**Hand-over after the visit: arcade push button**

The customer builds arcade cabinets and sells panel kits to home builders. They need a momentary push button with a dished top for the finger and its own microswitch. They would take 1,000,000 a year, all colours counted.

**Fit**
- 28 mm round hole, entered from the front. Panels run from 2 mm steel to 19 mm board.
- Buttons stand in rows at 40 mm centres.
- The shallowest cabinet has 65 mm behind the panel's front face, with the leads on.
- At most 30 g, because kits go by post.

**Play**
- Travel of 3 mm or less, with a click at 1 to 3 N. A press on the rim must count too.
- Players hit hard: allow 100 N on the bottomed button.
- 800,000 presses.

**Wiring and service**
- Up to 30 V DC and 0.2 A. Most controllers want a circuit that closes, a few want one that opens, so offer both.
- Their leads have receptacles for 4.8 x 0.5 mm tabs. Pushing one on takes up to 45 N.
- Arcades stock standard V3 switches and want to fit one as a spare, without tools. V3 means a body of 27.8 x 15.9 x 10.3 mm and 3.1 mm holes 22.2 x 10.3 mm apart. The switch's button is 20.2 mm along from the hole at the tabs. It stands 15.9 mm above the lower hole when free and trips at 14.7 ±0.4 mm.
- Dry indoor use. Plastic that holds live contacts must be UL 94 V-0.

**Price**
Aim for 0.60 euro ex works, switch included.

**Who makes it**
Our own plant does presswork, plating, injection moulding, spring coiling, turning, die casting, printing, ultrasonic and heat joining, and automatic assembly, and has a toolroom. Regular suppliers cover resin, strip, wire, fasteners, electrical contacts, finished switches, rubber parts and packaging.

## Design

**What the hole, the hand and the spare switch ask**

Three load cases matter: a 100 N blow on the bottomed button, a 45 N push on any tab, and 800,000 light presses. Everything fixed to the front part must also pass a 28 mm hole.

**Holding on to any panel**

1. *A threaded barrel and a nut.* Snap-in fingers would save the nut, but one set cannot grip both 2 mm and 19 mm panels. The barrel is 34.5 mm long with an M28 x 2 thread, its crests cut to 27.7 mm to enter the hole. Behind a 19 mm panel 15.5 mm of barrel is left for an 8.5 mm nut.

2. *A nut that fits the row.* A round 35.7 mm flange leaves 4.3 mm between neighbours at 40 mm centres. Small teeth on its face bite into board; on steel, nylon teeth hold by friction only.

3. *A shallow nut thread.* The price aim decides this one. An unscrewing core allows a full thread but makes the mould slower and dearer. I make the ridge 0.75 mm deep, so that the warm nut can be stripped off a plain threaded core. The stretch is 0.75 / 13.25 = 5.7%, slightly above the usual 5%.

**Getting a 27.8 mm switch behind a 28 mm hole**

4. *The switch sits nearly central, and the plunger presses off-centre.* Putting the switch's button on the axis looks natural, but then one mounting peg lies 20.2 mm out, and neither panel hole nor nut would pass it. Instead the switch's middle is 1.0 mm off the axis and its button 9.7 mm off, under one of two plunger legs. The arms that carry the pegs stay within a 13.1 mm radius; the nut's ridges clear 13.25 mm.

5. *Tabs to the side.* The switch's back is 55.4 mm behind the panel face. A 6.5 mm tab pointing backward would end at 61.9 mm, leaving 3.1 mm for the rest of the receptacle and the bend of the wire. Side tabs end the depth at 58.8 mm.

6. *Clip-on holder.* Two 2.9 mm pegs enter the V3 holes and a wall behind keeps the switch on them. It hooks on the short arm's peg and swings in, and the long arm springs over its corner. A rib 0.2 mm from the cover's edge ends the swing.

**A plunger that counts a rim press**

7. *Long guidance.* The skirt follows the bore's draft for 17 mm with 0.15 mm of play at full stroke, so it tilts about 2 x 0.15 / 17 = 1 degree.

8. *Stops in the housing.* Hooks on the legs meet the barrel's end at rest. After 2.5 mm the skirt lands on eight ribs, set in four pairs, so the switch never takes the blow. A square 100 N blow gives 100 / (8 x 1.5 x 1.25) = 6.7 MPa.

9. *Travel.* The leg meets the switch after 0.2 mm and pushes it in by 2.3 mm. The switch trips after about 1.25 mm, friction included, which leaves 1.05 mm, or about 0.85 mm once the switch has backed on its pegs. Our own actuator can travel 2.6 mm, so the leg doesn't bottom it.

10. *Return spring.* Stainless wire of 0.6 mm, 12 coils, 10 mm across, 45 mm free and 38 mm fitted. The rate is 70,000 x 0.6⁴ / (8 x 9.4³ x 12) = 0.11 N/mm, so it gives 0.8 N at rest and 1.1 N at the bottom.

**Our own snap action**

11. *Make the switch.* At a million a year, moulding and stamping it ourselves serves the price aim. We buy only the silver-faced contacts.

12. *Two stiff forks and a coil.* A one-piece snap blade has fewer parts, but it bends at every press and its force follows the strip's thickness closely. Here a contact leaf and a lever pivot in notches of the common terminal, and a tension coil pulls both in with about 5.3 N at rest.
   - At rest the coil's line passes 0.30 mm above the leaf's pivot. Contact force is 5.3 x 0.30 / 9.6 = 0.17 N.
   - Pressing the lever lowers the line. When it crosses the pivot, the leaf jumps 0.45 mm to the other contact.
   - The lever's pivot is 1.1 mm lower. The line never reaches it, so the lever always comes back.

13. *Force at the click.* At the click the coil pulls with 5.8 N, 1.1 mm from the lever's pivot, and the actuator has an effective arm of 6.7 mm: 5.8 x 1.1 / 6.7 = 0.95 N before friction. The return spring adds 1.0 N, so the finger feels about 2 N.

14. *One terminal for both fixed contacts.* The normally open and normally closed terminals are the same stamping, with the contact riveted to opposite faces. A 2 mm crank inside the case takes the push of a receptacle. The common terminal leaves by the back, where a sleeve on case and cover follows it for 2.35 mm, almost to its outer bend.

**Materials and making**

- Housing, plunger, nut: PA6, injection moulded. It is tough, as blows, springing legs and a stripped thread demand. The housing's mould halves form thread and pegs; slides form the bore and the switch's seat. The plunger needs a polished cavity for its dish and slides for its hooks.
- Switch case and cover: PBT-GF30 V0, for the flammability rule. Both pull straight, so all slots open at the seam.
- Actuator: moulded acetal, because it slides.
- Terminals and lever: C260 brass from progressive dies. The common terminal is silver-plated and the other two nickel-plated. The lever is left bare.
- Leaf: 0.15 mm phosphor bronze, stamped and silver-plated.
- Springs: 304 stainless wire, coiled and stress relieved.
- Bought: two fixed contacts and one double-faced moving contact.

**Order of assembly**

1. Rivet the contacts into the two terminals and the leaf.
2. Press the three terminals into the case.
3. Lay in leaf, lever and actuator, then hook in the coil.
4. Fit the cover, heat-stake its four pins and test the click.
5. Drop the return spring into the housing and push the plunger in until its hooks spring out.
6. Run on the nut and clip on the switch.

To install the button, take switch and nut off, put the housing through the panel, then refit both from behind.

**Check against the brief**

- 28 mm hole, 2 to 19 mm panels: met. The nut's face can come within 1.5 mm of the bezel.
- 40 mm centres: met at 35.7 mm, with the switches set across the row. Between rows, allow for tabs that end 23.6 mm from the axis, plus receptacles.
- 65 mm depth: met. The rearmost tab is at 58.8 mm, which leaves 6.2 mm for its receptacle.
- 30 g: met, about 24 g.
- Travel: met, 2.5 mm. Click at 1 to 3 N: met by calculation, about 2 N.
- Rim press: to be tested. Play of the switch on its pegs and tilt of the plunger leave an estimated 0.5 mm after the trip.
- 100 N blow: met at the ribs when square; bending of the plunger's top, 1.8 mm thick in the middle, has yet to be calculated. A rim blow shared evenly by one pair of ribs gives 100 / (2 x 1.5 x 1.25) = 27 MPa and is to be tested. Straight over one rib, nearly all of it can land there: the sharing must be worked out before release, and the skirt thickened inward, with the ribs lengthened to match, if that rib would yield. A single rib in the pair's place would bear about 53 MPa, near the yield of moist nylon; one rib of double width would leave sink marks in the thread.
- 800,000 presses: to be tested.
- 30 V, 0.2 A, both circuits: laid out with a 0.45 mm gap and 0.17 N at rest; switching to be tested. No claim is made for mains voltage.
- 45 N on the tabs: met by calculation. The common tab lies 3.15 mm behind the case's back. Without the sleeve it would bear only about 30 N, or 350 MPa, and 45 x 3.15 / 0.267 = 530 MPa would bend it. The sleeve holds it on both sides, as leads are pulled off too, and its crush ribs grip 1.3 mm from the tab: 45 x 1.3 / 0.267 = 219 MPa.
- V3 spare: met on a straight press. The leg presses a standard button to 13.6 mm, or 13.8 mm with 0.2 mm of switch play, and the latest trip is at 14.3 mm. On the worst rim press the leg may stop near 14.15 mm; a leg 0.2 mm shorter would stop near 14.35 mm, where a spare at that limit might not trip. That rim press on a late spare, and whether spares bear the 13.6 mm of a straight press, are to be tested.
- Switch change without tools: met, by lifting the long arm.
- V-0: met by the resin of case and cover.
- 0.60 euro: not costed. The stripped nut, the shared terminal, the staked cover and our own switch serve it.

Two more trade-offs: nothing is sealed against drinks, and first shots must confirm that the nut strips cleanly. If it tears, the ridge must come down to 0.66 mm, which brings the stretch to 4.9%.

design.py (build123d, millimetres) builds the pieces and their assembly, and ends with product, the parts list, where each made piece names the folder of its shop programs. Its other words: bodies: what moves as one, the first standing still; joins: how the copies of a body hold; joints: a tree, each at 0 in the pose drawn; stops: copies that meet at the end of a range; followers: pushed along until they touch; springs: their two ends; order: each copy with the way it comes from, and how far; show: about six seconds of the product at work; stands: false if it is held, hung or bolted down; mounted: what a wall, door or bench holds; set: formed after fitting; comes_out: pulls right out; part_of: the larger machine; yearly: how many are made in a year; spec: the ratings, loads, sizes and flows of such a product; turn: leaves its place by turning; lead: screwed in along its way.

FILE: design.py
"""Concave arcade push button for a 28 mm panel hole, with a clip-on snap-action microswitch.

In the pieces, y runs along the barrel toward the finger, x along the switch toward its tabs, and z toward its cover.
"""
from math import asin, atan2, cos, degrees, hypot, radians, sqrt, tan

from build123d import *


DRAFT = 0.5
SLOPE = tan(radians(DRAFT))
WALL = 2
LEAN = 25

# Housing; the bezel's underside is y = 0
THREAD_D, PITCH, THREAD_DEPTH = 27.7, 2, 1  # M28 x 2, its crests cut down to enter a 28 mm panel hole
CREST, THREAD_START, TURNS = 0.3, -2, 17
ROOT_R, ROOT_FLAT = THREAD_D / 2 - THREAD_DEPTH, PITCH - CREST - 2 * THREAD_DEPTH * tan(radians(30))
BARREL_L, BARREL_LEAD = 34.5, 1.5
BEZEL_D, BEZEL_H, BEZEL_LAND, BEZEL_TOP_D = 33.4, 4.2, 0.8, 25
BORE_D = 23
BORE_END_R = BORE_D / 2 - SLOPE * (BEZEL_H + BARREL_L)
SPRING_SEAT = WALL - BARREL_L
RING_D, RING_WALL, RING_H, RING_LEAD = 8.4, 1.2, 2.5, 0.5  # centres the spring at each end
RIB_W, RIB_IN, RIB_ANGLES = 1.5, 9.6, (35, 55)  # eight stop ribs, a pair in each quarter
WINDOW_PLAY, FUNNEL = 0.3, 12  # the legs' windows in the floor

# Plunger; its rim is y = 0
PLUNGER_D, PLUNGER_TOP = 22.2, 8.8
DISH_D, DISH_DEPTH, RIM_R = 20.4, 1.5, 0.7
CEILING, STROKE, SKIRT_L, SKIRT_WALL = 3.3, 2.5, 24, 1.4
GUIDE_AT, GUIDE_GAP = 7, 0.15  # from here on the skirt follows the bore's draft, so that it runs true
GUIDE_R = BORE_D / 2 - SLOPE * (BEZEL_H - PLUNGER_TOP + GUIDE_AT + STROKE) - GUIDE_GAP
LEG_IN, LEG_W = 9.2, 6.4
HOOK, HOOK_L, HOOK_LEAD = 0.8, 2, 0.5  # the hooks stand proud of the barrel's end, where fingers can pinch them

# Return spring
SPRING_D, WIRE, COILS, SPRING_FREE = 10, 0.6, 12, 45
SPRING_L = PLUNGER_TOP - CEILING - SPRING_SEAT

# Nut; its toothed face is z = 0
FLANGE_D, FLANGE_T, NUT_H, NUT_FLATS, NUT_CORNERS = 35.7, 1.3, 8.5, 32, 34
NUT_PLAY, FLANK_PLAY = 0.15, 0.25  # radial
RIDGE_H, RIDGE_END, RIDGE_TURNS = 0.75, -0.5, 5  # threaded right through, and shallow enough to strip off its core
NUT_BORE_R = THREAD_D / 2 + NUT_PLAY
RIDGE_R = NUT_BORE_R - RIDGE_H
TEETH, TOOTH_AT, TOOTH_L, TOOTH_W, TOOTH_H, TOOTH_SKEW = 38, 15.9, 1.7, 0.6, 0.35, 35
PIPS, PIP_AT, PIP_D = 28, 14.6, 0.9
NUT_ANGLE, NUT_TURNS = 163, 5
NUT_TIGHT = THREAD_START - RIDGE_END
NUT_Y = NUT_TIGHT - PITCH * (NUT_TURNS + (180 + NUT_ANGLE) / 360)

# Switch body, V3 standard; places in the switch are measured from its middle
BODY_L, BODY_H, BODY_T = 27.8, 15.9, 10.3
HOLE_D, HOLE_L, HOLE_X, HOLE_Y = 3.1, 3.4, 11.1, 5.15  # the far hole is oblong
ACTUATOR_X, ACTUATOR_TOP = HOLE_X - 20.2, 15.9 - HOLE_Y  # V3 button: 20.2 from the hole at the tabs, 15.9 above the other
HOLES = [(HOLE_X, HOLE_Y), (-HOLE_X, -HOLE_Y)]
SEAM, CORNER_R, HOLE_CORNER_R = 2.15, 1.6, 2.8
PAD, PAD_H = 7.6, 0.15
CASE_WALL, BOSS_R, PIN_BOSS, SLOT_W = 1.3, 2.6, 1.6, 0.7
ROOF_Y, END_BLOCK, SUPPORT_X, JAW = 5.6, 8.7, -5, 1.1  # edges of the chamber
PINS, PIN_D, PIN_HOLE = [(-12.2, 5.8), (6.9, 5.7), (SUPPORT_X, -5.6), (10.8, -5.8)], 1.4, 1.6  # the cover's pins
HEAD_D, HEAD_H, HEAD_SEAT = 2, 0.9, 1.1 - BODY_T / 2  # their heat-staked heads, sunk in the case's back

# Holder, about the switch's middle; the switch lies off the axis, its button under one of the plunger's feet
SWITCH_GAP, SWITCH_X, SWITCH_Z = 5, -0.6, -0.8
SWITCH_Y = -BARREL_L - SWITCH_GAP - BODY_H / 2
SEAT = Pos(SWITCH_X, SWITCH_Y, SWITCH_Z)
ARM_T, ARM_Z, ARM_ROOT, WEB_X = 2.7, BODY_T / 2, SWITCH_GAP + BODY_H / 2, 9.3
ARMS = [(WEB_X, ARM_ROOT), (WEB_X, 7.9), (13.2, 6.1), (13.2, 0.2), (9.5, 0.2), (5.1, 4.8), (-3.5, 4),
        (-9.8, -7.6), (-13.4, -7.6), (-13.4, -3), (-11.3, 2.8), (-WEB_X, 5.6), (-WEB_X, ARM_ROOT)]
ARM_R = RIDGE_R - 0.15  # the arms' outer corners are cut back, so that the nut slides straight over them
BACK_W, BACK_H, BACK_TIP_W = 12, 14, 5  # the backing wall, which keeps the switch on its pegs
PEG_D, PIVOT_PEG_L, SNAP_PEG_L = 2.9, 1.8, 1.2  # for the V3 mounting holes
PEG_RAMP, RAMP_TURN = 30, 45  # the ramp faces the cover's corner as that swings in
REST_X, REST_H, REST_PLAY = -6, 2.5, 0.2  # a rib under the arms ends that swing, so that the switch can't ride on up the ramp

# Terminals: 4.8 x 0.5 push-on tabs
STRIP_T, STRIP_W, BEND_R = 0.5, 6.4, 0.5
TAB_W, TAB_L, TAB_CHAMFER, TAB_HOLE, TAB_HOLE_AT = 4.8, 6.5, 1, 1.7, 3.2
NC_Y, NO_Y, TAB_END = 0.7, -3.8, 24.2
CRANK, CRANK_X, TERMINAL_START = 2, 11.5, 4.8
TERMINAL_PATH = [(TERMINAL_START, CRANK), (CRANK_X - CRANK, CRANK), (CRANK_X, 0), (TAB_END, 0)]
COM_X, COM_Y, COM_END = 2, -11.1, 10.4
RUN_Y, RUN_START = -2.75, -1  # inside the case
COM_PATH = [(RUN_START, RUN_Y), (COM_X, RUN_Y), (COM_X, COM_Y), (COM_END, COM_Y)]
SLEEVE_W, SLEEVE_Y, SLEEVE_Z = 3.4, COM_Y + 0.8, 4.7  # holds the common terminal almost to its outer bend, and stays clear of the receptacle
CHAMBER_Z = STRIP_W / 2  # case and cover close on the terminals' edges

# Three pairs of crush ribs grip each terminal in its slot: x, y and the slot's direction
CRUSH_D, CRUSH, CRUSH_LEAD = 0.8, 0.03, 1
GRIPS = [(x, tab + y, angle) for tab in (NC_Y, NO_Y) for x, y, angle in ((9.15, CRANK, 0), (CRANK_X - CRANK / 2, CRANK / 2, -45), (13.2, 0, 0))]
GRIPS += [(0.8, RUN_Y, 0), (COM_X, -4.1, 90), (COM_X, COM_Y + 1.3, 90)]

# Contacts
CONTACT_X, CONTACT_D, RIVET_HOLE, DOME_R = 6.8, 3, 1.6, 6
FIXED_H, MOVING_H, TAIL_D, TAIL_H = 1, 0.7, 2.4, 0.55

# Leaf and inner lever: two stiff forks, back to back, each measured from its pivot. The snap spring pulls them into their notches.
FORK_W, FORK_GAP, FORK_R, FORK_CHAMFER, FORK_PLAY = 6, 3.4, 0.5, 0.6, 0.3
EYE_D, BRIDGE = 0.9, 1
LEAF_T, LEAF_X, LEAF_L, LEAF_EYE = 0.15, -2.8, 11.2, 6.9
LEAF_Y = NC_Y + CRANK - STRIP_T / 2 - FIXED_H - MOVING_H - LEAF_T / 2
GAP = LEAF_Y - LEAF_T / 2 - MOVING_H - (NO_Y + CRANK + STRIP_T / 2 + FIXED_H)
SWING = degrees(GAP / (CONTACT_X - LEAF_X))
LEVER_T, LEVER_L, LEVER_EYE, LEVER_RISE = 0.3, 7.6, 3.8, 27
LEVER_X, LEVER_Y = -3.6, LEAF_Y - 1.1  # the spring's line never falls this low, so the lever always comes back
LEAF, LEVER = Pos(LEAF_X, LEAF_Y), Pos(LEVER_X, LEVER_Y) * Rot(0, 0, 180 - LEVER_RISE)

# Anchor: two cheeks bent up from the common terminal, with a square V-notch for each fork
CHEEK_Z, CHEEK_REAR, CHEEK_FRONT, CHEEK_TOP = 2.1, -4.8, -2, 1.7
NOTCH_L, NOTCH_R, NOTCH_RISE = 0.9, 0.1, 15  # the lever's notch faces the middle of its swing
NECK_Z, CHEEK_FOOT = CHEEK_Z - BEND_R, RUN_Y + STRIP_T / 2 + BEND_R
LEAF_NOTCH = Vector(LEAF_X - LEAF_T, LEAF_Y)
LEVER_NOTCH = Vector(LEVER_X, LEVER_Y) + Vector(LEVER_T, 0).rotate(Axis.Z, -NOTCH_RISE)
FLANKS = [Vector(NOTCH_L, 0).rotate(Axis.Z, angle) for angle in (-45, 45, 135 - NOTCH_RISE, 225 - NOTCH_RISE)]
CHEEK = [Vector(CHEEK_FRONT, CHEEK_FOOT), Vector(CHEEK_FRONT, LEVER_Y - 0.5), LEAF_NOTCH + FLANKS[0], LEAF_NOTCH, LEAF_NOTCH + FLANKS[1],
         Vector((LEAF_NOTCH + FLANKS[1]).X, CHEEK_TOP), Vector((LEVER_NOTCH + FLANKS[2]).X, CHEEK_TOP), LEVER_NOTCH + FLANKS[2],
         LEVER_NOTCH, LEVER_NOTCH + FLANKS[3], Vector(CHEEK_REAR, LEVER_Y - 1), Vector(CHEEK_REAR, CHEEK_FOOT)]

# Snap spring: a coil that pulls with 5 N. Its line passes above the leaf's pivot until the lever is pressed down.
SNAP_D, SNAP_WIRE, SNAP_COILS, SNAP_FREE = 2.8, 0.45, 11, 9.5
SNAP_FROM = (LEVER * Pos(LEVER_EYE, LEVER_T / 2)).position - Vector(SNAP_WIRE / 2, 0)  # the hook bears on the eye's lower edge
SNAP_TO = (LEAF * Pos(LEAF_EYE + SNAP_WIRE / 2, 0)).position
SNAP_L = (SNAP_TO - SNAP_FROM).length

# Actuator; its foot runs in a groove of the case and one of the cover, and its round nose lies on the lever
STEM_W, STEM_T, FOOT_T, GUIDE_PLAY, ACTUATOR_RANGE = 2.8, 4, 7.6, 0.1, 2.6
GROOVE_Z = FOOT_T / 2 + GUIDE_PLAY
NOSE_OFF, NOSE_ARM = (STEM_W + LEVER_T) / 2, LEVER_X - ACTUATOR_X
NOSE_Y = LEVER_Y + NOSE_ARM * tan(radians(LEVER_RISE)) + NOSE_OFF / cos(radians(LEVER_RISE))
NOSE_LOW = NOSE_Y - ACTUATOR_RANGE - LEVER_Y
LEVER_SWING = LEVER_RISE - degrees(atan2(NOSE_LOW, NOSE_ARM) - asin(NOSE_OFF / hypot(NOSE_LOW, NOSE_ARM)))
FREE_TRAVEL = SWITCH_GAP + BODY_H / 2 - ACTUATOR_TOP - HOOK_L
TRIP, RESET = 1.25, 0.45  # of the actuator; a V3 trips 14.7 +-0.4 above its lower hole, and the stroke ends at 13.6

ALONG_Y = Rot(-90, 0, 0)
FOOT = (Align.CENTER, Align.CENTER, Align.MIN)


def across(y):
    """The plane across the barrel at y, facing the finger."""
    return Plane((0, y, 0), x_dir=(1, 0, 0), z_dir=(0, 1, 0))


def thread_turn(inner_r, outer_r, tip):
    """One turn of a right-handed 60 degree ridge about z, its tip at inner_r."""
    base = tip + 2 * (outer_r - inner_r) * tan(radians(30))
    with BuildPart() as turn:
        with BuildSketch(Plane.XZ):
            Polygon((inner_r, -tip / 2), (outer_r, -base / 2), (outer_r, base / 2), (inner_r, tip / 2), align=None)
        sweep(path=Edge.make_helix(PITCH, PITCH, inner_r), is_frenet=True)
    return turn.part


def spring_ring():
    with BuildPart() as ring:
        Cylinder(RING_D / 2, RING_H, align=FOOT)
        chamfer(ring.edges().group_by(Axis.Z)[-1], RING_LEAD)
        Cylinder(RING_D / 2 - RING_WALL, RING_H, align=FOOT, mode=Mode.SUBTRACT)
    return ring.part


def holder():
    """Arms, backing wall, rest and pegs, about the switch's middle."""
    arm_face = ARM_Z + SLOPE * (ARM_ROOT + HOLE_Y + PEG_D / 2)
    with BuildPart() as clip:
        with BuildSketch(Plane.XY.offset(ARM_Z)) as outline:
            Polygon(*ARMS[::-1], align=None)
            fillet(outline.vertices().sort_by(Axis.Y)[:-2], 1.2)
        extrude(amount=ARM_T)
        fillet(clip.edges().group_by(Axis.Z)[-1].sort_by(Axis.Y)[:-1], 0.5)
        with Locations((-SWITCH_X, 0, -SWITCH_Z)):
            Cylinder(ARM_R, 2 * BODY_H, rotation=(90, 0, 0), mode=Mode.INTERSECT)
        with BuildSketch(Plane((0, ARM_ROOT, -ARM_Z))) as wall:
            Polygon((BACK_W / 2, 0), (-BACK_W / 2, 0), (-BACK_TIP_W / 2, -BACK_H), (BACK_TIP_W / 2, -BACK_H), align=None)
            fillet(wall.vertices().group_by(Axis.Y)[0], 1.2)
        extrude(amount=-ARM_T)
        with BuildSketch(across(ARM_ROOT)):
            Rectangle(2 * BODY_L, BODY_T)
        extrude(amount=2 * BODY_H, dir=(0, -1, 0), taper=-DRAFT, mode=Mode.SUBTRACT)
        # the rest that the cover's edge meets
        with BuildSketch(across(ARM_ROOT)):
            with Locations((REST_X, -ARM_Z)):
                Rectangle(RIB_W, 2 * REST_H)
        extrude(amount=SWITCH_GAP - REST_PLAY, dir=(0, -1, 0), taper=DRAFT)
        # the switch pivots on the short arm's peg, and lifts the long arm by the ramp of the other
        with Locations((HOLE_X, HOLE_Y, ARM_Z - PIVOT_PEG_L)):
            Cone(PEG_D / 2 - 0.3, PEG_D / 2, 0.3, align=FOOT)
            with Locations((0, 0, 0.3)):
                Cylinder(PEG_D / 2, PIVOT_PEG_L, align=FOOT)
        with BuildPart():
            with Locations((-HOLE_X, -HOLE_Y, ARM_Z - SNAP_PEG_L)):
                Cylinder(PEG_D / 2, SNAP_PEG_L + 0.3, align=FOOT)
            split(bisect_by=Plane(Pos(-HOLE_X, -HOLE_Y, arm_face) * Rot(0, 0, RAMP_TURN) * Pos(0, -PEG_D / 2) * Rot(-PEG_RAMP, 0, 0)))
            split(bisect_by=Plane.YZ.offset(-SWITCH_X - sqrt(ARM_R**2 - (ARM_Z + SWITCH_Z + 0.4) ** 2)))
    return clip.part


def make_housing():
    groove = thread_turn(ROOT_R, THREAD_D / 2 + 0.1, ROOT_FLAT)
    with BuildPart() as housing:
        # bezel and barrel
        with BuildSketch() as section:
            with BuildLine():
                Polyline((BEZEL_TOP_D / 2, BEZEL_H), (BORE_D / 2, BEZEL_H), (BORE_END_R, -BARREL_L), (ROOT_R - 0.3, -BARREL_L),
                         (THREAD_D / 2, BARREL_LEAD - BARREL_L), (THREAD_D / 2, 0), (BEZEL_D / 2, 0), (BEZEL_D / 2, BEZEL_LAND))
                EllipticalCenterArc((BEZEL_TOP_D / 2, BEZEL_LAND), (BEZEL_D - BEZEL_TOP_D) / 2, BEZEL_H - BEZEL_LAND, arc_size=90)
            make_face()
            for corner, radius in ((BORE_D / 2, BEZEL_H), 0.6), ((THREAD_D / 2, 0), 0.15):
                fillet(section.vertices().sort_by_distance(corner)[0], radius)
        revolve(axis=Axis.Y)
        for turn in range(1, TURNS + 1):
            add(Pos(0, THREAD_START - turn * PITCH, 0) * ALONG_Y * Rot(0, 0, 180) * groove, mode=Mode.SUBTRACT)
        # the floor, with a funnelled window for each leg
        with BuildPart():
            with BuildSketch(across(-BARREL_L)):
                Circle(BORE_END_R + 0.3)
            extrude(amount=WALL)
            with BuildSketch(across(-BARREL_L)):
                with PolarLocations(LEG_IN - HOOK - WINDOW_PLAY, 2):
                    Rectangle(LEG_W, LEG_W + 2 * WINDOW_PLAY, align=(Align.MIN, Align.CENTER))
            extrude(amount=WALL, taper=-FUNNEL, mode=Mode.SUBTRACT)
        add(Pos(0, SPRING_SEAT, 0) * ALONG_Y * spring_ring())
        # four pairs of stop ribs
        rib_l = BORE_D / 2 + 0.3 - RIB_IN
        rib_top = PLUNGER_TOP - SKIRT_L - STROKE
        with BuildSketch(across(rib_top)):
            for angle in RIB_ANGLES:
                with PolarLocations(RIB_IN + rib_l / 2, 4, start_angle=angle):
                    Rectangle(rib_l, RIB_W)
        extrude(amount=rib_top - SPRING_SEAT, dir=(0, -1, 0), taper=-DRAFT)
        add(SEAT * holder())
    return housing.part


def make_plunger():
    r, inner = PLUNGER_D / 2, PLUNGER_D / 2 - SKIRT_WALL
    hook_y, hook_r = -BARREL_L - PLUNGER_TOP, BORE_END_R + HOOK
    foot_y, end_r = hook_y - HOOK_L, GUIDE_R - SLOPE * (SKIRT_L - GUIDE_AT)
    leg_r = end_r - 0.05
    with BuildPart() as plunger:
        # dished cup
        with BuildSketch() as section:
            with BuildLine():
                Polyline((DISH_D / 2, 0), (r, 0), (r + SLOPE * GUIDE_AT, -GUIDE_AT), (GUIDE_R, -GUIDE_AT), (end_r, -SKIRT_L),
                         (inner + SLOPE * SKIRT_L, -SKIRT_L), (inner + SLOPE * WALL, -WALL), (SPRING_D / 2 + 0.3, -CEILING),
                         (0, -CEILING), (0, -DISH_DEPTH))
                TangentArc((0, -DISH_DEPTH), (DISH_D / 2, 0), tangent=(1, 0))
            make_face()
            fillet(section.vertices().group_by(Axis.Y)[-1].sort_by(Axis.X)[-1], RIM_R)
            fillet(section.vertices().sort_by_distance((inner, -WALL))[0], 0.6)
        revolve(axis=Axis.Y)
        add(Pos(0, -CEILING, 0) * Rot(90, 0, 0) * spring_ring())
        # a leg carries the skirt on, and ends in a hooked foot
        with BuildPart() as leg:
            with BuildSketch():
                Polygon((RING_D / 2, foot_y), (hook_r - HOOK_LEAD, foot_y), (hook_r, hook_y - HOOK_L / 2), (hook_r, hook_y),
                        (leg_r + SLOPE * (hook_y + SKIRT_L), hook_y), (leg_r, -SKIRT_L), (r - SKIRT_WALL / 2, -SKIRT_L),
                        (r - SKIRT_WALL / 2, -WALL), (RING_D / 2, -WALL), align=None)
            revolve(axis=Axis.Y)
            with BuildSketch(across(foot_y)):
                with Locations((LEG_IN, 0)):
                    Rectangle(LEG_W, LEG_W, align=(Align.MIN, Align.CENTER))
            extrude(amount=-foot_y, taper=-DRAFT, mode=Mode.INTERSECT)
        add(Rot(0, 180, 0) * leg.part)
    return plunger.part


def make_spring():
    """The coil's envelope, as fitted."""
    with BuildPart() as spring:
        Cylinder(SPRING_D / 2, SPRING_L, align=FOOT)
        Cylinder(SPRING_D / 2 - WIRE, SPRING_L, align=FOOT, mode=Mode.SUBTRACT)
    return spring.part


def make_nut():
    with BuildPart() as nut:
        Cylinder(FLANGE_D / 2, FLANGE_T, align=(Align.CENTER, Align.CENTER, Align.MAX))
        fillet(nut.edges().group_by(Axis.Z)[0], 0.4)
        # a hexagon with its corners cut off round
        with BuildSketch(Plane.XY.offset(-FLANGE_T)):
            RegularPolygon(NUT_FLATS / 2, 6, major_radius=False, rotation=30)
            Circle(NUT_CORNERS / 2, mode=Mode.INTERSECT)
        extrude(amount=NUT_H - FLANGE_T, dir=(0, 0, -1), taper=DRAFT)
        fillet(nut.edges().group_by(Axis.Z)[0], 0.25)
        with BuildSketch(Plane.XY.offset(-NUT_H)):
            Circle(NUT_BORE_R)
        extrude(amount=NUT_H, taper=-DRAFT, mode=Mode.SUBTRACT)
        # the thread, its crest drafted and countersunk at both ends
        with BuildPart(mode=Mode.PRIVATE) as stock:
            with BuildSketch(Plane.XZ):
                Polygon((RIDGE_R, RIDGE_H + 0.1 - NUT_H), (NUT_BORE_R + 0.1, -NUT_H), (PIP_AT, -NUT_H), (PIP_AT, 0), (NUT_BORE_R + 0.1, 0),
                        (RIDGE_R + SLOPE * NUT_H, -RIDGE_H), align=None)
            revolve(axis=Axis.Z)
        ridge = thread_turn(ROOT_R + FLANK_PLAY, NUT_BORE_R + 0.2, ROOT_FLAT)
        for turn in range(1, RIDGE_TURNS + 1):
            add(Pos(0, 0, RIDGE_END - turn * PITCH) * ridge & stock.part)
        # slanting teeth and a ring of pips bite into the panel
        with BuildSketch():
            with PolarLocations(TOOTH_AT, TEETH):
                Rectangle(TOOTH_L, TOOTH_W, rotation=TOOTH_SKEW)
        extrude(amount=TOOTH_H, taper=30)
        with PolarLocations(PIP_AT, PIPS):
            Cone(PIP_D / 2, PIP_D / 5, TOOTH_H, align=FOOT)
    return nut.part


def body_outline():
    with BuildSketch() as outline:
        Rectangle(BODY_L, BODY_H)
        fillet([v for v in outline.vertices() if v.X * v.Y > 0], HOLE_CORNER_R)
        fillet([v for v in outline.vertices() if v.X * v.Y < 0], CORNER_R)
    return outline.sketch


def edge_view(path, width=STRIP_T):
    """A terminal seen on edge: a band of that width, bent along path."""
    with BuildSketch() as view:
        with BuildLine():
            FilletPolyline(*path, radius=BEND_R + STRIP_T / 2)
        trace(line_width=width)
    return view.sketch

def chamber():
    """The room for the mechanism, alike in case and cover."""
    y, shelf = BODY_H / 2 - CASE_WALL, BOSS_R - HOLE_Y
    guide, under_run = STEM_W / 2 + GUIDE_PLAY, RUN_Y - STRIP_T / 2
    top_pin_x, top_pin_y = PINS[1]
    with BuildSketch() as room:
        # the wall follows the lever's tail, and keeps the lever in its notch until the spring is hooked in
        with Locations((LEVER_X, LEVER_Y)):
            Circle(LEVER_L + FORK_PLAY)
        with Locations((ACTUATOR_X - guide, shelf)):
            Rectangle(BODY_L, BODY_H, align=(Align.MAX, Align.MIN), mode=Mode.INTERSECT)
        Polygon((ACTUATOR_X - guide, shelf), (BOSS_R - HOLE_X, shelf), (BOSS_R - HOLE_X, -y),
                # the block that the anchor lies on, and the one that holds the common terminal's bend
                (SUPPORT_X - PIN_BOSS, -y), (SUPPORT_X - PIN_BOSS, under_run), (SUPPORT_X + PIN_BOSS, under_run), (SUPPORT_X + PIN_BOSS, -y),
                (COM_X - 1.8, -y), (COM_X - 1.8, RUN_Y + JAW), (COM_X + 1.5, RUN_Y + JAW), (COM_X + 1.5, -y),
                # the end block, just beyond the leaf's tip
                (END_BLOCK, -y), (END_BLOCK, top_pin_y - PIN_BOSS), (top_pin_x - PIN_BOSS, top_pin_y - PIN_BOSS), (top_pin_x - PIN_BOSS, y),
                # the roof over the actuator's foot
                (ACTUATOR_X + guide + CASE_WALL, y), (ACTUATOR_X + guide + CASE_WALL, ROOF_Y), (ACTUATOR_X - guide, ROOF_Y), align=None)
        fillet([v for v in room.vertices() if abs(v.Y) > ROOF_Y + 0.5], 0.6)
    return room.sketch


def sleeve():
    """Reaches out of the back of case and cover, round the common terminal."""
    with BuildSketch() as outline:
        with Locations((COM_X, SLEEVE_Y)):
            Rectangle(SLEEVE_W, BODY_H / 2, align=(Align.CENTER, Align.MIN))
    return outline.sketch


def terminal_slots():
    with BuildSketch() as slots:
        with Locations((0, NC_Y), (0, NO_Y)):
            add(edge_view(TERMINAL_PATH, SLOT_W))
        add(edge_view(COM_PATH, SLOT_W))
    return slots.sketch


def foot_groove():
    """Guides the actuator's foot, and stops it at each end."""
    with BuildSketch() as groove:
        with Locations((ACTUATOR_X, ROOF_Y)):
            Rectangle(STEM_W + 2 * GUIDE_PLAY, ROOF_Y - NOSE_Y + STEM_W / 2 + ACTUATOR_RANGE, align=(Align.CENTER, Align.MAX))
    return groove.sketch


def mounting_holes():
    with BuildSketch() as holes:
        with Locations(HOLES[0]):
            Circle(HOLE_D / 2)
        with Locations(HOLES[1]):
            SlotOverall(HOLE_L, HOLE_D)
    return holes.sketch


def make_case():
    with BuildPart() as case:
        with BuildSketch(Plane.XY.offset(SEAM)):
            add(body_outline())
        extrude(amount=SEAM + BODY_T / 2, dir=(0, 0, -1), taper=DRAFT)
        fillet(case.edges().group_by(Axis.Z)[0], 0.3)
        with BuildSketch(Plane.XY.offset(SEAM)):
            add(sleeve())
        extrude(amount=SEAM + SLEEVE_Z, dir=(0, 0, -1), taper=DRAFT)
        for outline, floor in (chamber(), CHAMBER_Z), (terminal_slots(), CHAMBER_Z), (foot_groove(), GROOVE_Z):
            with BuildSketch(Plane.XY.offset(SEAM)):
                add(outline)
            extrude(amount=SEAM + floor, dir=(0, 0, -1), taper=DRAFT, mode=Mode.SUBTRACT)
        # the guide of the actuator's stem
        with BuildSketch(Plane.XY.offset(SEAM)):
            with Locations((ACTUATOR_X, ROOF_Y)):
                Rectangle(STEM_W + 2 * GUIDE_PLAY, BODY_H / 2 + ROOF_Y)
        extrude(amount=2 * SEAM, dir=(0, 0, -1), taper=DRAFT, mode=Mode.SUBTRACT)
        # crush ribs, pointed to lead the terminals in
        with Locations(*[Pos(x, y, -CHAMBER_Z) * Rot(0, 0, angle) for x, y, angle in GRIPS]):
            with GridLocations(0, STRIP_T + CRUSH_D - 2 * CRUSH, 1, 2):
                Cylinder(CRUSH_D / 2, CHAMBER_Z + SEAM - CRUSH_LEAD, align=FOOT)
                with Locations((0, 0, CHAMBER_Z + SEAM - CRUSH_LEAD)):
                    Cone(CRUSH_D / 2, CRUSH_D / 4, CRUSH_LEAD, align=FOOT)
        with Locations(Plane((0, 0, -BODY_T / 2), x_dir=(1, 0, 0), z_dir=(0, 0, -1))):
            with Locations(*[(x, -y) for x, y in PINS]):
                CounterBoreHole(PIN_HOLE / 2, HEAD_D / 2 + 0.1, BODY_T / 2 + HEAD_SEAT)
        extrude(mounting_holes(), BODY_T, both=True, mode=Mode.SUBTRACT)
    return case.part


def make_cover(staked=True):
    """As moulded, the pins are longer by the stuff of their heads."""
    pin_l, tip_d = SEAM - HEAD_SEAT, PIN_D - 2 * SLOPE * (SEAM - HEAD_SEAT)
    with BuildPart() as cover:
        with BuildSketch(Plane.XY.offset(SEAM)):
            add(body_outline())
        extrude(amount=BODY_T / 2 - SEAM, taper=DRAFT)
        fillet(cover.edges().group_by(Axis.Z)[-1], 0.3)
        with BuildSketch(Plane.XY.offset(SEAM)):
            add(sleeve())
        extrude(amount=SLEEVE_Z - SEAM, taper=DRAFT)
        # the face is sunk between a pad at each mounting hole
        with BuildSketch(Plane.XY.offset(BODY_T / 2)):
            Rectangle(BODY_L, BODY_H)
            with Locations((BODY_L / 2, BODY_H / 2), (-BODY_L / 2, -BODY_H / 2)):
                Rectangle(2 * PAD, 2 * PAD, mode=Mode.SUBTRACT)
        extrude(amount=-PAD_H, mode=Mode.SUBTRACT)
        for outline, floor in (chamber(), CHAMBER_Z), (terminal_slots(), CHAMBER_Z), (foot_groove(), GROOVE_Z):
            with BuildSketch(Plane.XY.offset(SEAM)):
                add(outline)
            extrude(amount=floor - SEAM, mode=Mode.SUBTRACT)
        extrude(mounting_holes(), BODY_T, both=True, mode=Mode.SUBTRACT)
        with BuildSketch(Plane.XY.offset(SEAM)):
            with Locations(*PINS):
                Circle(PIN_D / 2)
        extrude(amount=pin_l if staked else pin_l + HEAD_H * (HEAD_D / tip_d) ** 2, dir=(0, 0, -1), taper=DRAFT)
        if staked:
            with Locations(*[(x, y, HEAD_SEAT - HEAD_H) for x, y in PINS]):
                Cylinder(HEAD_D / 2, HEAD_H, align=FOOT)
    return cover.part


def make_actuator():
    with BuildPart() as actuator:
        with BuildSketch() as stem:
            with Locations((0, NOSE_Y)):
                Rectangle(STEM_W, ACTUATOR_TOP - NOSE_Y, align=(Align.CENTER, Align.MIN))
            fillet(stem.vertices().group_by(Axis.Y)[-1], 0.3)
        extrude(amount=STEM_T / 2, taper=DRAFT)
        with BuildSketch():
            with Locations((0, NOSE_Y)):
                Rectangle(STEM_W, ROOF_Y - NOSE_Y, align=(Align.CENTER, Align.MIN))
                Circle(STEM_W / 2)
        extrude(amount=FOOT_T / 2, taper=DRAFT)
        mirror(about=Plane.XY)
    return actuator.part


def tab_offcut(end, y):
    """What is cut from the strip round a push-on tab that ends at x = end."""
    with BuildPart() as offcut:
        with BuildSketch(across(y)):
            with Locations((end - TAB_L, 0)):
                Rectangle(TAB_L + 1, STRIP_W + 1, align=(Align.MIN, Align.CENTER))
                with BuildSketch(mode=Mode.PRIVATE) as tab:
                    Rectangle(TAB_L, TAB_W, align=(Align.MIN, Align.CENTER))
                    chamfer(tab.vertices().group_by(Axis.X)[-1], TAB_CHAMFER)
                add(tab.sketch, mode=Mode.SUBTRACT)
            with Locations((end - TAB_HOLE_AT, 0)):
                Circle(TAB_HOLE / 2)
        extrude(amount=STRIP_T, both=True)
    return offcut.part


def make_terminal():
    with BuildPart() as terminal:
        extrude(edge_view(TERMINAL_PATH), STRIP_W / 2, both=True)
        add(tab_offcut(TAB_END, 0), mode=Mode.SUBTRACT)
        with Locations(across(CRANK) * Pos(CONTACT_X, 0)):
            Hole(RIVET_HOLE / 2, STRIP_T)
    return terminal.part


def make_common_terminal():
    with BuildPart() as common:
        extrude(edge_view(COM_PATH), STRIP_W / 2, both=True)
        add(tab_offcut(COM_END, COM_Y), mode=Mode.SUBTRACT)
        # the anchor: a neck, and a cheek bent up on each side of it
        with Locations((CHEEK_REAR, RUN_Y)):
            Box(RUN_START - CHEEK_REAR, STRIP_T, 2 * NECK_Z, align=(Align.MIN, Align.CENTER, Align.CENTER))
        with BuildPart() as cheek:
            with BuildSketch(Plane.XY.offset(NECK_Z)):
                with Locations((CHEEK_REAR, RUN_Y)):
                    Rectangle(CHEEK_FRONT - CHEEK_REAR, STRIP_T, align=(Align.MIN, Align.CENTER))
            revolve(axis=Axis((0, CHEEK_FOOT, NECK_Z), (-1, 0, 0)), revolution_arc=90)
            with BuildSketch(Plane.XY.offset(CHEEK_Z)) as outline:
                Polygon(*CHEEK, align=None)
                fillet([outline.vertices().sort_by_distance(notch)[0] for notch in (LEAF_NOTCH, LEVER_NOTCH)], NOTCH_R)
            extrude(amount=STRIP_T)
        mirror(cheek.part, Plane.XY)
    return common.part


def fork(thickness, length, eye):
    """A flat blade along x, about its pivot: two legs that stand in the notches, and an eye for the snap spring that begins at x = eye."""
    with BuildPart() as blade:
        with BuildSketch(across(0)) as outline:
            with Locations((-thickness / 2, 0)):
                Rectangle(length + thickness / 2, FORK_W, align=(Align.MIN, Align.CENTER))
            chamfer(outline.vertices().group_by(Axis.X)[-1], FORK_CHAMFER)
            RectangleRounded(2 * (eye - BRIDGE), FORK_GAP, FORK_R, mode=Mode.SUBTRACT)
            with Locations((eye + EYE_D / 2, 0)):
                Circle(EYE_D / 2, mode=Mode.SUBTRACT)
        extrude(amount=thickness / 2, both=True)
    return blade.part


def make_leaf():
    with BuildPart() as leaf:
        add(fork(LEAF_T, LEAF_L, LEAF_EYE))
        with Locations(across(0) * Pos(CONTACT_X - LEAF_X, 0)):
            Hole(RIVET_HOLE / 2, LEAF_T)
    return leaf.part


def make_lever():
    return fork(LEVER_T, LEVER_L, LEVER_EYE)


def make_snap_spring():
    """As fitted, along z from hook to hook; the coils are drawn as their envelope."""
    r = (SNAP_D - SNAP_WIRE) / 2
    with BuildPart() as spring:
        with Locations((0, 0, SNAP_L / 2)):
            Cylinder(SNAP_D / 2, SNAP_L - 4 * r + SNAP_WIRE)
            Cylinder(SNAP_D / 2 - SNAP_WIRE, SNAP_L, mode=Mode.SUBTRACT)
        with BuildPart() as hook:
            with BuildLine(Plane.XZ) as wire:
                loop = ThreePointArc((r, r), (0, 0), (-r, r))
                Line(loop @ 1, (-r, 2 * r))
            with BuildSketch(Plane((r, 0, r))):
                Circle(SNAP_WIRE / 2 - 0.01)
            sweep(path=wire.line)
        mirror(hook.part, Plane.XY.offset(SNAP_L / 2))
    return spring.part


def contact_head(height):
    with BuildPart() as head:
        Cylinder(CONTACT_D / 2, height, align=FOOT)
        with Locations((0, 0, height - DOME_R)):
            Sphere(DOME_R, mode=Mode.INTERSECT)
    return head.part


def make_fixed_contact():
    """Drawn as riveted; its head seats on z = 0."""
    with BuildPart() as contact:
        add(contact_head(FIXED_H))
        with Locations((0, 0, -STRIP_T)):
            Cylinder(RIVET_HOLE / 2, STRIP_T, align=FOOT)
        with Locations((0, 0, -STRIP_T - TAIL_H)):
            Cylinder(TAIL_D / 2, TAIL_H, align=FOOT)
    return contact.part


def make_moving_contact():
    """Drawn as riveted, with a face on each side of the leaf."""
    with BuildPart() as contact:
        add(Pos(0, 0, LEAF_T / 2) * contact_head(MOVING_H))
        mirror(about=Plane.XY)
        Cylinder(RIVET_HOLE / 2, LEAF_T)
    return contact.part


BUTTON = Pos(0, 0, FLANGE_D / 2) * Rot(LEAN, 0, 0) * Rot(0, 0, -90)
SWITCH = BUTTON * SEAT
SNAP = Plane(SNAP_FROM, x_dir=(SNAP_TO - SNAP_FROM).cross(Vector(0, 0, 1)), z_dir=SNAP_TO - SNAP_FROM).location

if __name__ == "__main__":
    terminal, fixed_contact = make_terminal(), make_fixed_contact()
    assembly = Compound(children=[
        BUTTON * make_housing(),  # Housing-1
        BUTTON * Pos(0, PLUNGER_TOP, 0) * make_plunger(),  # Plunger-1
        BUTTON * Pos(0, SPRING_SEAT, 0) * ALONG_Y * make_spring(),  # Return spring-1
        BUTTON * Pos(0, NUT_Y, 0) * ALONG_Y * Rot(0, 0, -NUT_ANGLE) * make_nut(),  # Nut-1
        SWITCH * make_case(),  # Switch case-1
        SWITCH * make_cover(),  # Switch cover-1
        SWITCH * Pos(ACTUATOR_X, 0, 0) * make_actuator(),  # Actuator-1
        SWITCH * make_common_terminal(),  # Common terminal-1
        SWITCH * Pos(0, NC_Y, 0) * terminal,  # Terminal-1
        SWITCH * Pos(0, NO_Y, 0) * terminal,  # Terminal-2
        SWITCH * Pos(CONTACT_X, NC_Y + CRANK - STRIP_T / 2, 0) * Rot(90, 0, 0) * fixed_contact,  # Fixed contact-1
        SWITCH * Pos(CONTACT_X, NO_Y + CRANK + STRIP_T / 2, 0) * ALONG_Y * fixed_contact,  # Fixed contact-2
        SWITCH * LEAF * make_leaf(),  # Contact leaf-1
        SWITCH * LEVER * make_lever(),  # Inner lever-1
        SWITCH * SNAP * make_snap_spring(),  # Snap spring-1
        SWITCH * Pos(CONTACT_X, LEAF_Y, 0) * ALONG_Y * make_moving_contact(),  # Moving contact-1
    ])


def at(frame, x, y, z=0):
    return list((frame * Pos(x, y, z)).position)


def way(x, y, z=0):
    return list((Rot(LEAN, 0, 0) * Pos(y, -x, z)).position)


IN, OUT, UP = way(0, -1), way(0, 1), way(0, 0, 1)

product = {
    "name": "Arcade push button with microswitch",
    "yearly": 1000000,
    "pieces": {
        "Housing": {"folder": "housing", "material": "PA6", "finish": "#f3f2ea plastic"},
        "Plunger": {"folder": "plunger", "material": "PA6", "finish": "#f3f2ea plastic"},
        "Return spring": {"folder": "return_spring", "material": "stainless steel 304", "finish": "stainless steel"},
        "Nut": {"folder": "nut", "material": "PA6", "finish": "#14161f plastic"},
        "Switch case": {"folder": "switch_case", "material": "PBT-GF30 V0", "finish": "#14141c plastic"},
        "Switch cover": {"folder": "switch_cover", "material": "PBT-GF30 V0", "finish": "#c8303a plastic", "set": True},
        "Actuator": {"folder": "actuator", "material": "acetal (POM)", "finish": "white plastic"},
        "Common terminal": {"folder": "common_terminal", "material": "brass C260", "finish": "silver"},
        "Terminal": {"folder": "terminal", "material": "brass C260", "finish": "nickel"},
        "Contact leaf": {"folder": "contact_leaf", "material": "phosphor bronze", "finish": "silver"},
        "Inner lever": {"folder": "inner_lever", "material": "brass C260", "finish": "brass"},
        "Snap spring": {"folder": "snap_spring", "material": "stainless steel 304", "finish": "stainless steel"},
        "Fixed contact": {"bought": "silver-faced rivet contact, head 3 x 1, 6 A", "material": "copper", "finish": "silver", "grams": 0.09},
        "Moving contact": {"bought": "double-faced silver rivet contact, heads 3 x 0.7, 5 A", "material": "copper", "finish": "silver", "grams": 0.08},
    },
    "bodies": {"housing": ["Housing-1"], "plunger": ["Plunger-1"], "nut": ["Nut-1"], "actuator": ["Actuator-1"],
               "lever": ["Inner lever-1"], "leaf": ["Contact leaf-1", "Moving contact-1"]},
    "joins": [["Switch cover-1", "Switch case-1", "stake"], ["Switch cover-1", "Housing-1", "snap"], ["Plunger-1", "Housing-1", "snap"],
              ["Fixed contact-1", "Terminal-1", "stake"], ["Fixed contact-2", "Terminal-2", "stake"],
              ["Moving contact-1", "Contact leaf-1", "stake"], ["Common terminal-1", "Switch case-1", "press"],
              ["Terminal-1", "Switch case-1", "press"], ["Terminal-2", "Switch case-1", "press"]],
    "joints": [
        {"name": "press", "type": "slide", "on": "housing", "moves": "plunger", "at": at(BUTTON, 0, 0), "axis": IN, "range": [0, STROKE]},
        {"name": "actuate", "type": "slide", "on": "housing", "moves": "actuator", "at": at(SWITCH, ACTUATOR_X, HOLE_Y), "axis": IN,
         "range": [0, ACTUATOR_RANGE]},
        {"name": "tilt", "type": "hinge", "on": "housing", "moves": "lever", "at": at(SWITCH, LEVER_X, LEVER_Y), "axis": UP,
         "range": [0, LEVER_SWING]},
        # the snap spring holds the leaf on either contact, and throws it over when its line crosses this pivot
        {"name": "snap", "type": "hinge", "on": "housing", "moves": "leaf", "at": at(SWITCH, LEAF_X, LEAF_Y), "axis": way(0, 0, -1),
         "range": [0, SWING]},
        # the nut runs back until it meets the switch; with that unclipped it comes right off
        {"name": "tighten", "type": "screw", "on": "housing", "moves": "nut", "at": at(BUTTON, 0, NUT_Y), "axis": OUT, "pitch": PITCH,
         "range": [(NUT_H - BARREL_L - SWITCH_GAP - NUT_Y) / PITCH * 360, (NUT_TIGHT - NUT_Y) / PITCH * 360], "comes_out": True},
    ],
    "stops": [{"joint": "press", "at": 0, "between": ["Plunger-1", "Housing-1"]},
              {"joint": "press", "at": STROKE, "between": ["Plunger-1", "Housing-1"]},
              {"joint": "actuate", "at": 0, "between": ["Actuator-1", "Switch case-1"]},
              {"joint": "actuate", "at": ACTUATOR_RANGE, "between": ["Actuator-1", "Switch case-1"]},
              {"joint": "snap", "at": 0, "between": ["Moving contact-1", "Fixed contact-1"]},
              {"joint": "snap", "at": SWING, "between": ["Moving contact-1", "Fixed contact-2"]}],
    "followers": [{"joint": "actuate", "between": ["Actuator-1", "Plunger-1"], "toward": -1},
                  {"joint": "tilt", "between": ["Inner lever-1", "Actuator-1"], "toward": -1}],
    "springs": [{"copy": "Return spring-1", "from": ["housing", at(BUTTON, 0, SPRING_SEAT)], "to": ["plunger", at(BUTTON, 0, SPRING_SEAT + SPRING_L)]},
                {"copy": "Snap spring-1", "from": ["lever", at(SWITCH, *SNAP_FROM)], "to": ["leaf", at(SWITCH, *SNAP_TO)]}],
    "order": [
        # the contacts go in with plain shanks and are riveted afterwards
        {"group": "NC", "steps": [{"put": ["Terminal-1"]}, {"put": ["Fixed contact-1"], "from": IN, "travel": 5}]},
        {"group": "NO", "steps": [{"put": ["Terminal-2"]}, {"put": ["Fixed contact-2"], "from": OUT, "travel": 5}]},
        {"group": "leaf", "steps": [{"put": ["Contact leaf-1"]}, {"put": ["Moving contact-1"], "from": OUT, "travel": 5}]},
        {"group": "switch", "steps": [{"put": ["Switch case-1"]},
                                      {"put": ["@NC"], "from": UP, "travel": 12}, {"put": ["@NO"], "from": UP, "travel": 12},
                                      {"put": ["Common terminal-1"], "from": UP, "travel": 12},
                                      {"put": ["@leaf"], "from": UP, "travel": 12}, {"put": ["Inner lever-1"], "from": UP, "travel": 12},
                                      {"put": ["Actuator-1"], "from": UP, "travel": 12},
                                      # hooked in last, when contacts and actuator already stop both forks
                                      {"put": ["Snap spring-1"], "path": [way(0.2, 3), way(0, 0, 12)]},
                                      {"put": ["Switch cover-1"], "from": UP, "travel": 12}]},
        {"put": ["Housing-1"]},
        {"put": ["Return spring-1"], "from": OUT, "travel": 45},
        {"put": ["Plunger-1"], "from": OUT, "travel": 50},
        {"put": ["Nut-1"], "lead": PITCH, "at": at(BUTTON, 0, NUT_Y), "path": [way(0, -BARREL_L - NUT_Y), way(0, -25)]},
        # hooked on the short arm's peg, then swung in until the long arm's peg drops into its hole
        {"put": ["@switch"], "turn": {"at": at(SWITCH, *HOLES[0]), "axis": UP, "angle": 60}, "path": [way(0, 0, -3), way(0, -25)]},
    ],
    "show": [{"move": {"press": FREE_TRAVEL + TRIP}, "seconds": 0.8}, {"move": {"snap": SWING}, "seconds": 0.1},
             {"move": {"press": STROKE}, "seconds": 0.6}, {"move": {"press": FREE_TRAVEL + RESET}, "seconds": 0.8},
             {"move": {"snap": 0}, "seconds": 0.1}, {"move": {"press": 0}, "seconds": 0.6},
             {"move": {"tighten": 1080}, "seconds": 1.8}, {"move": {"tighten": 0}, "seconds": 1.2}],
    "spec": {"size": [67, None, None], "grams": 24, "volts": 30,
             "work": [{"drive": "press", "by": "finger", "out": "actuate", "travel": STROKE - FREE_TRAVEL, "newtons": 2}],
             "loads": [{"joint": "press", "newtons": 100},
                       {"on": "Terminal-2", "newtons": 45, "way": way(-1, 0), "at": at(SWITCH, TAB_END, NO_Y)}]},
    "stands": False, "mounted": ["Housing-1"], "part_of": "arcade control panel",
}
